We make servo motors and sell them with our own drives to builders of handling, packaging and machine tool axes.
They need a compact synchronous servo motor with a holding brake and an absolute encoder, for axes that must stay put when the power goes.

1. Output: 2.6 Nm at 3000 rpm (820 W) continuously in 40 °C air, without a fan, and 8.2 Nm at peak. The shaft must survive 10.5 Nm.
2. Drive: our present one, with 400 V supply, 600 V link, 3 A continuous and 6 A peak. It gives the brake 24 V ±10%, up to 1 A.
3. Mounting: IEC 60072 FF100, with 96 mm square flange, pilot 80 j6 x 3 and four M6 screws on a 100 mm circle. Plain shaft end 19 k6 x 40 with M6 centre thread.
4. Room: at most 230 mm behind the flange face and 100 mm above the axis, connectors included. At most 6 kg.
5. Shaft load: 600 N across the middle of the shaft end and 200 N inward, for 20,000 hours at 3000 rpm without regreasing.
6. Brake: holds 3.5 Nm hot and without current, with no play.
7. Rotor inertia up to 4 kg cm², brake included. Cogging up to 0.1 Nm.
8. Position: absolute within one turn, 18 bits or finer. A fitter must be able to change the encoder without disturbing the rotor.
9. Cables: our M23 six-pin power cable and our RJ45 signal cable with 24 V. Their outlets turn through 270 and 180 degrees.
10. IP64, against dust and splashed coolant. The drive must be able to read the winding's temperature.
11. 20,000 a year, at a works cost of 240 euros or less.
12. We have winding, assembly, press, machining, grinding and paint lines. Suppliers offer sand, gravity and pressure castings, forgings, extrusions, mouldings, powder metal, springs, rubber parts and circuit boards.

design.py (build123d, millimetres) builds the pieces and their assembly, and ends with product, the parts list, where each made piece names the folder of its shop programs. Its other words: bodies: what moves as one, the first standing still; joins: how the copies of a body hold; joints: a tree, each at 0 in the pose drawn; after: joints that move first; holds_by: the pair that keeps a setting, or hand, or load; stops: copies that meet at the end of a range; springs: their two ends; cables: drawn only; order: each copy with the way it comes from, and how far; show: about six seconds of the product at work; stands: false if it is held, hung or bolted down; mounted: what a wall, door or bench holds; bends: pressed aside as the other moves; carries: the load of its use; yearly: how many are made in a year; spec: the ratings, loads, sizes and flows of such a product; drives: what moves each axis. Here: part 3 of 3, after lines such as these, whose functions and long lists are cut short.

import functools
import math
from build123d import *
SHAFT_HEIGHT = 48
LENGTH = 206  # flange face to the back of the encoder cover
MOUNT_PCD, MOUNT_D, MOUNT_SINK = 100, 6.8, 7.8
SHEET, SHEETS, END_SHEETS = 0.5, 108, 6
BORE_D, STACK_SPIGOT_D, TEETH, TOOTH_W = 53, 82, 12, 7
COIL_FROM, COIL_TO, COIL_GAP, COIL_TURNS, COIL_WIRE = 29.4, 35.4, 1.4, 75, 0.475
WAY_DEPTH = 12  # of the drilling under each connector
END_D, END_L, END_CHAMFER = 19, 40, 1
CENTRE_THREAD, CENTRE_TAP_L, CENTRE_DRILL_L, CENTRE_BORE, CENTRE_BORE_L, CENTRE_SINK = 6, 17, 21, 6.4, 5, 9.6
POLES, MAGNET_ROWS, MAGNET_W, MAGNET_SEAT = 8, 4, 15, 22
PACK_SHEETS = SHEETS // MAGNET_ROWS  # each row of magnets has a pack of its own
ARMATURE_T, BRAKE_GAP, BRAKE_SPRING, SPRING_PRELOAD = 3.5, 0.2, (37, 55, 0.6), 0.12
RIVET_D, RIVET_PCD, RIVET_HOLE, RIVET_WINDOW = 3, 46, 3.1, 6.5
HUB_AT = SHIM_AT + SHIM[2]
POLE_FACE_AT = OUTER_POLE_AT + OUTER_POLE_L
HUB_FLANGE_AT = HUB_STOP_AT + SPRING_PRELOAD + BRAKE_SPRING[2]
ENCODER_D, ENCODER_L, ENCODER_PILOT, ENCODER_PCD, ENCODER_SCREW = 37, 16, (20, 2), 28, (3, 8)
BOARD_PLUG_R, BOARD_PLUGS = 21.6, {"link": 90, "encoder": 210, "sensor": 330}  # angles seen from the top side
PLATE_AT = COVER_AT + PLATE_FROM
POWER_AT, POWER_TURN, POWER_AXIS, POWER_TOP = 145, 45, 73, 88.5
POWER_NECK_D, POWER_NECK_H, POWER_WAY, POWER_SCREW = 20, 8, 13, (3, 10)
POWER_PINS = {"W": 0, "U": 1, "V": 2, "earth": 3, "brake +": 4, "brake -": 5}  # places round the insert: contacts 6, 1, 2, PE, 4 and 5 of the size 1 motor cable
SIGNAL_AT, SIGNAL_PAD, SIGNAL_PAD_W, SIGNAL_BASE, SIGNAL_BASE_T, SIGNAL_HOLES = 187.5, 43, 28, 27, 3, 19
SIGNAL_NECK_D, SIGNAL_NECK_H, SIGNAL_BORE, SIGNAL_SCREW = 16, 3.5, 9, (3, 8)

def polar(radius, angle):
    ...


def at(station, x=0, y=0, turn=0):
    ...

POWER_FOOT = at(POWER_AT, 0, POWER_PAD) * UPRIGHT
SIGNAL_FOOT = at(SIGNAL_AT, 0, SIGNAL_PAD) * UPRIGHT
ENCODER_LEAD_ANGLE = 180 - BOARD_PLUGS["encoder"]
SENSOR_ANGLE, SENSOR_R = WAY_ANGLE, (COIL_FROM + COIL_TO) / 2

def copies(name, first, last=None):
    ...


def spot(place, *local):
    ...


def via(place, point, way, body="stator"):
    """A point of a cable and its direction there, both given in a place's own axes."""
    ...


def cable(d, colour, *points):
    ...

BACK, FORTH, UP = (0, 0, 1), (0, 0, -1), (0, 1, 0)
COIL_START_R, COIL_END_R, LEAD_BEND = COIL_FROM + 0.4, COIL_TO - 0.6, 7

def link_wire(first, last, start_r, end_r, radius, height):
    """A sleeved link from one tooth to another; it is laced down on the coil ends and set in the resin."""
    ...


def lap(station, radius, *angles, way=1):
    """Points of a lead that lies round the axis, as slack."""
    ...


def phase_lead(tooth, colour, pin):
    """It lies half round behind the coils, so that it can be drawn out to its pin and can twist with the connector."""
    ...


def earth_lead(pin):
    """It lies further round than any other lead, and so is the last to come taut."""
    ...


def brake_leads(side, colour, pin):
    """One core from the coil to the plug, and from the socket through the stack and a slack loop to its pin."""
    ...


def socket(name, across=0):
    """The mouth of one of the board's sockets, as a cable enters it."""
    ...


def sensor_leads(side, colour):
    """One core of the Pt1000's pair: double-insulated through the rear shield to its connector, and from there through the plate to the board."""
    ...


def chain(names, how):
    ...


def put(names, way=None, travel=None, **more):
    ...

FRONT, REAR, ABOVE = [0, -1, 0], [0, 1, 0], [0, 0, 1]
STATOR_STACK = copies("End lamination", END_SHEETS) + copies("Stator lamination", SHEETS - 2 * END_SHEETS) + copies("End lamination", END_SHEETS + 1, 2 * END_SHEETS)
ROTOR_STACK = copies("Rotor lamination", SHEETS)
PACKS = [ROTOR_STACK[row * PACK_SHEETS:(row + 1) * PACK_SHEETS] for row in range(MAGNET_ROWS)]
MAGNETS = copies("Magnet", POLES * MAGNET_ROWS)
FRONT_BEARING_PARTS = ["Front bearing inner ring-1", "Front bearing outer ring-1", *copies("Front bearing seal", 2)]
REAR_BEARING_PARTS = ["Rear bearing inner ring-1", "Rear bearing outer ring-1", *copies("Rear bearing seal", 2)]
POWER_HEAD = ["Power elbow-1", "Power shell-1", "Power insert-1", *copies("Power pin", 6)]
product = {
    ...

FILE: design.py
    "joins": [
        *chain(STATOR_STACK, "glue"), *[join for pack in PACKS for join in chain(pack, "glue")],  # baked bonding varnish
        *[[name, STATOR_STACK[SHEETS // 2], "glue"] for name in (*copies("Slot liner", TEETH), "Rating label-1")],
        ["End cap-1", STATOR_STACK[0], "glue"], ["End cap-2", STATOR_STACK[-1], "glue"],  # impregnating resin
        *[[name, "End cap-2", "glue"] for name in copies("Coil", TEETH)],
        *[[wedge, liner, "glue"] for wedge, liner in zip(copies("Slot wedge", TEETH), copies("Slot liner", TEETH))],
        ["Earth pin-1", STATOR_STACK[SHEETS // 2], "press"], ["Earth pin-1", "Rear shield-1", "press"],
        ["Temperature sensor-1", f"Coil-{SENSOR_ANGLE * TEETH // 360 + 1}", "glue"],
        *[[name, "Shaft-1", "press"] for name in (*ROTOR_STACK, *copies("Balance disc", 2), "Brake hub-1", "Front bearing inner ring-1", "Rear bearing inner ring-1")],
        *[[name, PACKS[k // POLES][PACK_SHEETS // 2], "glue"] for k, name in enumerate(MAGNETS)],
        ["Bandage-1", "Magnet-1", "glue"],
        ["Balance disc-1", ROTOR_STACK[0], "glue"], ["Balance disc-2", ROTOR_STACK[-1], "glue"],  # aluminium loses its press fit when hot
        ["Sensor connector-1", "Encoder plate-1", "glue"],
        # Every screw has a locking patch; on the brake screws, which reach inside, the compound also seals under the head.
        *[[name, "Flange-1", "glue"] for name in copies("Brake screw", 4)], ["Set screw-1", "Brake hub-1", "glue"],
        *chain(["Brake body-1", "Centring ring-1", "Outer pole-1"], "press"),  # in a jig that clocks the lead hole to the screw holes
        *chain(["Brake body-1", "Brake magnet-1", "Outer pole-1", "Brake bobbin-1", "Brake coil-1"], "glue"),
        *[[name, "Brake spring-1", "stake"] for name in copies("Hub rivet", 3)], *[[name, "Armature-1", "stake"] for name in copies("Armature rivet", 3)],
        ["Dowel-1", "Housing-1", "press"],
        ["Rear bearing outer ring-1", "Seat O-ring-1", "press"],  # the squeezed rubber keeps the ring from turning but lets it slide
        ["Housing-1", "Stator lamination-1", "glue"], ["Rear shield-1", f"Stator lamination-{SHEETS - 2 * END_SHEETS}", "glue"],  # sealing compound
        ["Brake plug-1", "Outer pole-1", "glue"], ["Brake socket-1", "End cap-1", "glue"],
        ["Sensor grommet-1", "Encoder plate-1", "press"], ["Channel sleeve-1", STATOR_STACK[SHEETS // 2], "press"],
        ["Power sleeve-1", "Rear shield-1", "press"], ["Signal sleeve-1", "Encoder cover-1", "press"],
    ],
    "joints": [
        {"name": "shaft", "type": "hinge", "on": "stator", "moves": "rotor", "at": spot(at(HUB_AT), 0, 0, 0), "axis": REAR, "after": {"brake": BRAKE_GAP}},
        {"name": "brake", "type": "slide", "on": "rotor", "moves": "armature", "at": spot(at(POLE_FACE_AT), 0, 0, 0), "axis": REAR, "range": [0, BRAKE_GAP]},
        {"name": "power swivel", "type": "hinge", "on": "stator", "moves": "power head", "at": spot(POWER_FOOT, 0, 0, POWER_NECK_H), "axis": ABOVE,
         "range": [POWER_TURN - 195, POWER_TURN + 135], "holds_by": ["Power base-1", "Power elbow-1"]},
        {"name": "signal swivel", "type": "hinge", "on": "stator", "moves": "signal head", "at": spot(SIGNAL_FOOT, 0, 0, SIGNAL_NECK_H), "axis": ABOVE,
         "range": [-145, 130], "holds_by": ["Signal base-1", "Signal elbow-1"]},
    ],
    "bends": [["Brake spring-1", name] for name in copies("Armature rivet", 3)],  # these rivets are fast in the spring
    "springs": [{"copy": "Brake spring-1", "from": ["rotor", spot(at(HUB_FLANGE_AT), *polar(RIVET_PCD / 2, 60), 0)], "to": ["armature", spot(at(HUB_FLANGE_AT), RIVET_PCD / 2, 0, 0)]}],
    "stops": [{"joint": "brake", "at": 0, "between": ["Armature-1", "Outer pole-1"]}, {"joint": "brake", "at": BRAKE_GAP, "between": ["Armature-1", "Brake hub-1"]}],

    # Rails, all from the drive in its cabinet, which also holds the stop circuit:
    #   U, V, W: 600 V link, 2.2 A at stall and 6 A peak; 0.75 mm2 leads from the power connector to four coils in series each, in star
    #   earth: from the power connector to its own screw in the rear shield; the earth pin bonds the stack to the shield, the tie screws bond the housing
    #   brake: 24 V 0.5 A from the drive's brake output, through the power connector, the channel in the stack and the brake's socket and plug
    #   board: 24 V 0.1 A and two data pairs through the signal connector; it makes 3.3 V for the encoder and the Pt1000
    "cables": [
        phase_lead(8, "grey", POWER_PINS["W"]), phase_lead(9, "black", POWER_PINS["U"]), phase_lead(10, "brown", POWER_PINS["V"]),
        *[link_wire(tooth, tooth + 3, COIL_END_R, COIL_START_R, COIL_TO + 1, 1 + tooth % 3) for tooth in range(8, 17)],
        *[link_wire(tooth, tooth + 1, COIL_END_R, COIL_END_R, COIL_END_R, 3.6) for tooth in (5, 6)],  # star point
        earth_lead(POWER_PINS["earth"]), *brake_leads(1, "red", POWER_PINS["brake +"]), *brake_leads(-1, "blue", POWER_PINS["brake -"]),
        *sensor_leads(0.6, "red"), *sensor_leads(-0.6, "white"),  # colours to IEC 60751
        cable(2, "grey", via(at(PLATE_AT + 8, turn=ENCODER_LEAD_ANGLE - 330), (ENCODER_D / 2, 0, 0), (1, 1, 0)),
              *lap(PLATE_AT + 8, BOARD_PLUG_R + 1.5, *range(ENCODER_LEAD_ANGLE - 290, ENCODER_LEAD_ANGLE, 60)), socket("encoder")),  # six cores in a 7-way plug, which the link's socket doesn't take
        *[cable(1.4, colour, via(SIGNAL_FOOT, (SIGNAL_BORE / 2, side, SIGNAL_NECK_H + 7), (-1, 0, -0.3), "signal head"), via(SIGNAL_FOOT, (-1, side, SIGNAL_NECK_H - 1), FORTH),
                via(SIGNAL_FOOT, (-1, side, -WAY_DEPTH), FORTH), *lap(SIGNAL_AT - 2, BOARD_PLUG_R + 1.4 + side, *range(125, 426, 50)), socket("link", 1.5 * side))
          for side, colour in ((-1.7, "red"), (0, "orange"), (1.7, "blue"))],  # each a twisted pair, with a turn of slack for plugging and swivelling
    ],
    # 300 turns a phase give 93 V per 1000 rpm, 1.4 Nm/A and 4.6 ohms; the staggered rows cog with under 0.05 Nm; the rotor's inertia is 3.4 kg cm2.
    # The brake's poles pull with 820 N at 24 mm from the axis. Less the spring, they hold 4.4 Nm at a friction of 0.27, 4.1 when hot; they are degreased and run in.
    # The coil of 48 ohms cancels the magnet at 23 V. From 21.6 to 26.4 V and 0 to 120 C it leaves about 80 N on the closed armature and 10 N on
    # the open one; the spring draws with 130 N and 43 N there. The shim sets the gap with the shaft forward, where the wave spring holds it;
    # the magnet closes up to 0.4 mm, which covers the bearing's end play.
    "drives": [
        {"joint": "shaft", "by": ["Coil-1", "Magnet-1"], "rated": 2.6, "peak": 8.2, "speed": 3000 * 6, "brake": True},
    ],
    "order": [
        {"group": "wound stator", "steps": [
            put(STATOR_STACK[0]), *[put(name, REAR, 5) for name in STATOR_STACK[1:]],
            put(copies("Slot liner", TEETH), REAR, 60), put("End cap-1", FRONT, 15), put("End cap-2", REAR, 15),
            put(copies("Coil", TEETH), in_place="wound"), put(copies("Slot wedge", TEETH), REAR, 85), put("Temperature sensor-1", REAR, 15),
            put("Channel sleeve-1", REAR, 75), put("Brake socket-1", FRONT, 15)]},
        *[{"group": f"rotor pack {row + 1}", "steps": [put(pack[0]), *[put(name, REAR, 5) for name in pack[1:]], put(MAGNETS[row * POLES:(row + 1) * POLES], FRONT, 20)]}
          for row, pack in enumerate(PACKS)],
        {"group": "armature and hub", "steps": [
            put("Brake hub-1"), put("Brake spring-1", FRONT, 35), put(copies("Hub rivet", 3), FRONT, 10),
            put("Armature-1", FRONT, 35), put(copies("Armature rivet", 3), FRONT, 10)]},
        {"group": "wound bobbin", "steps": [put("Brake bobbin-1"), put("Brake coil-1", in_place="wound")]},
        {"group": "brake magnet unit", "steps": [put("Brake body-1"), put("Centring ring-1", REAR, 25), put("Brake magnet-1", REAR, 25), put("Outer pole-1", REAR, 25),
                                                 put("@wound bobbin", REAR, 25), put("Brake plug-1", ABOVE, 10)]},
        {"group": "sealed flange", "steps": [put("Flange-1"), put("Flange O-ring-1", REAR, 15)]},
        {"group": "rotor unit", "steps": [
            put("Shaft-1"), put("Balance disc-2", FRONT, 175), put("Rotor key-1", ABOVE, 20),
            *[put(f"@rotor pack {row + 1}", FRONT, 175) for row in reversed(range(MAGNET_ROWS))],
            put("Balance disc-1", FRONT, 120), put("Bandage-1", in_place="wound"),
            put("@armature and hub", FRONT, 110), put("Set screw-1", ABOVE, 20), put("@brake magnet unit", FRONT, 95),
            put("Shim-1", FRONT, 70), put(FRONT_BEARING_PARTS, FRONT, 70), put(REAR_BEARING_PARTS, REAR, 25),
            put("@sealed flange", FRONT, 70), put(copies("Brake screw", 4), FRONT, 35)]},
        {"group": "encoder on plate", "steps": [put("Encoder plate-1"), put("Sensor grommet-1", REAR, 10), put("Sensor connector-1", FRONT, 10),
                                                put(["Encoder-1", "Encoder shaft-1"], REAR, 15), put(copies("Encoder screw", 3), FRONT, 15)]},
        {"group": "encoder module", "steps": [
            put("Encoder cover-1"), put("Signal sleeve-1", ABOVE, 15), put("Board-1", FRONT, 45), put(copies("Board screw", 3), FRONT, 45),
            put("Signal O-ring-1", ABOVE, 10), put("Signal base-1", ABOVE, 15), put(copies("Signal screw", 4), ABOVE, 25), put("Signal elbow-1", ABOVE, 15),
            put("@encoder on plate", FRONT, 35), put(copies("Plate screw", 3), FRONT, 25)]},
        put("Rear shield-1"), put("Power sleeve-1", ABOVE, 10), put("Earth lug-1", FRONT, 35), put("Lock washer-1", FRONT, 35), put("Earth screw-1", FRONT, 40),
        put("Wave spring-1", FRONT, 45), put("Seat O-ring-1", FRONT, 35),
        # the leads, with their pins crimped on, are fed up through the power sleeve as the stator goes on
        put("@wound stator", FRONT, 30), put("Earth pin-1", FRONT, 110), put("Housing-1", FRONT, 40), put(copies("Tie screw", 4), FRONT, 130), put("Dowel-1", FRONT, 10),
        put("@rotor unit", FRONT, 165), put(copies("Case screw", 4), FRONT, 25),
        put("Power O-ring-1", ABOVE, 10), put("Power base-1", ABOVE, 15), put(copies("Power screw", 4), ABOVE, 25), put(POWER_HEAD, ABOVE, 15),
        # the encoder's tang is set square to the motor's, within 10 degrees, and the module is seated by hand before its screws go in
        put("Cover O-ring-1", REAR, 10), put("Coupling disc-1", REAR, 15), put("@encoder module", REAR, 50), put(copies("Cover screw", 4), REAR, 45),
        put("Rating label-1", ABOVE, 10),
    ],
    "show": [
        {"move": {"brake": BRAKE_GAP}, "seconds": 0.3},
        {"move": {"shaft": 720}, "seconds": 2}, {"move": {"shaft": 630}, "seconds": 0.6}, {"move": {"shaft": 0}, "seconds": 1.5},
        {"move": {"brake": 0}, "seconds": 0.3},
        {"move": {"power swivel": -45, "signal swivel": -60}, "seconds": 0.8}, {"move": {"power swivel": 0, "signal swivel": 0}, "seconds": 0.8},
    ],
    "stands": False, "mounted": ["Flange-1"],
    "carries": [{"on": ["Shaft-1"], "newtons": 600}],  # a belt's pull on the shaft end
    "spec": {
        "grams": 5300, "size": [2 * SHAFT_HEIGHT, END_L + LENGTH, SHAFT_HEIGHT + POWER_TOP], "mates": [["Flange-1", f"PCD {MOUNT_PCD}"], ["Shaft-1", f"M{CENTRE_THREAD}"]],
        "volts": 400, "watts": 820, "ip": 64,  # the winding's supply; brake and board each have their own 24 V from the drive
        "loads": [{"joint": "shaft", "newton_metres": 10.5}, {"on": "Shaft-1", "newtons": 600, "way": [0, 0, -1], "at": spot(at(-END_L / 2), 0, 0, 0)},
                  {"on": "Shaft-1", "newtons": 200, "way": REAR, "at": spot(at(-END_L), 0, 0, 0)}],
    },
}
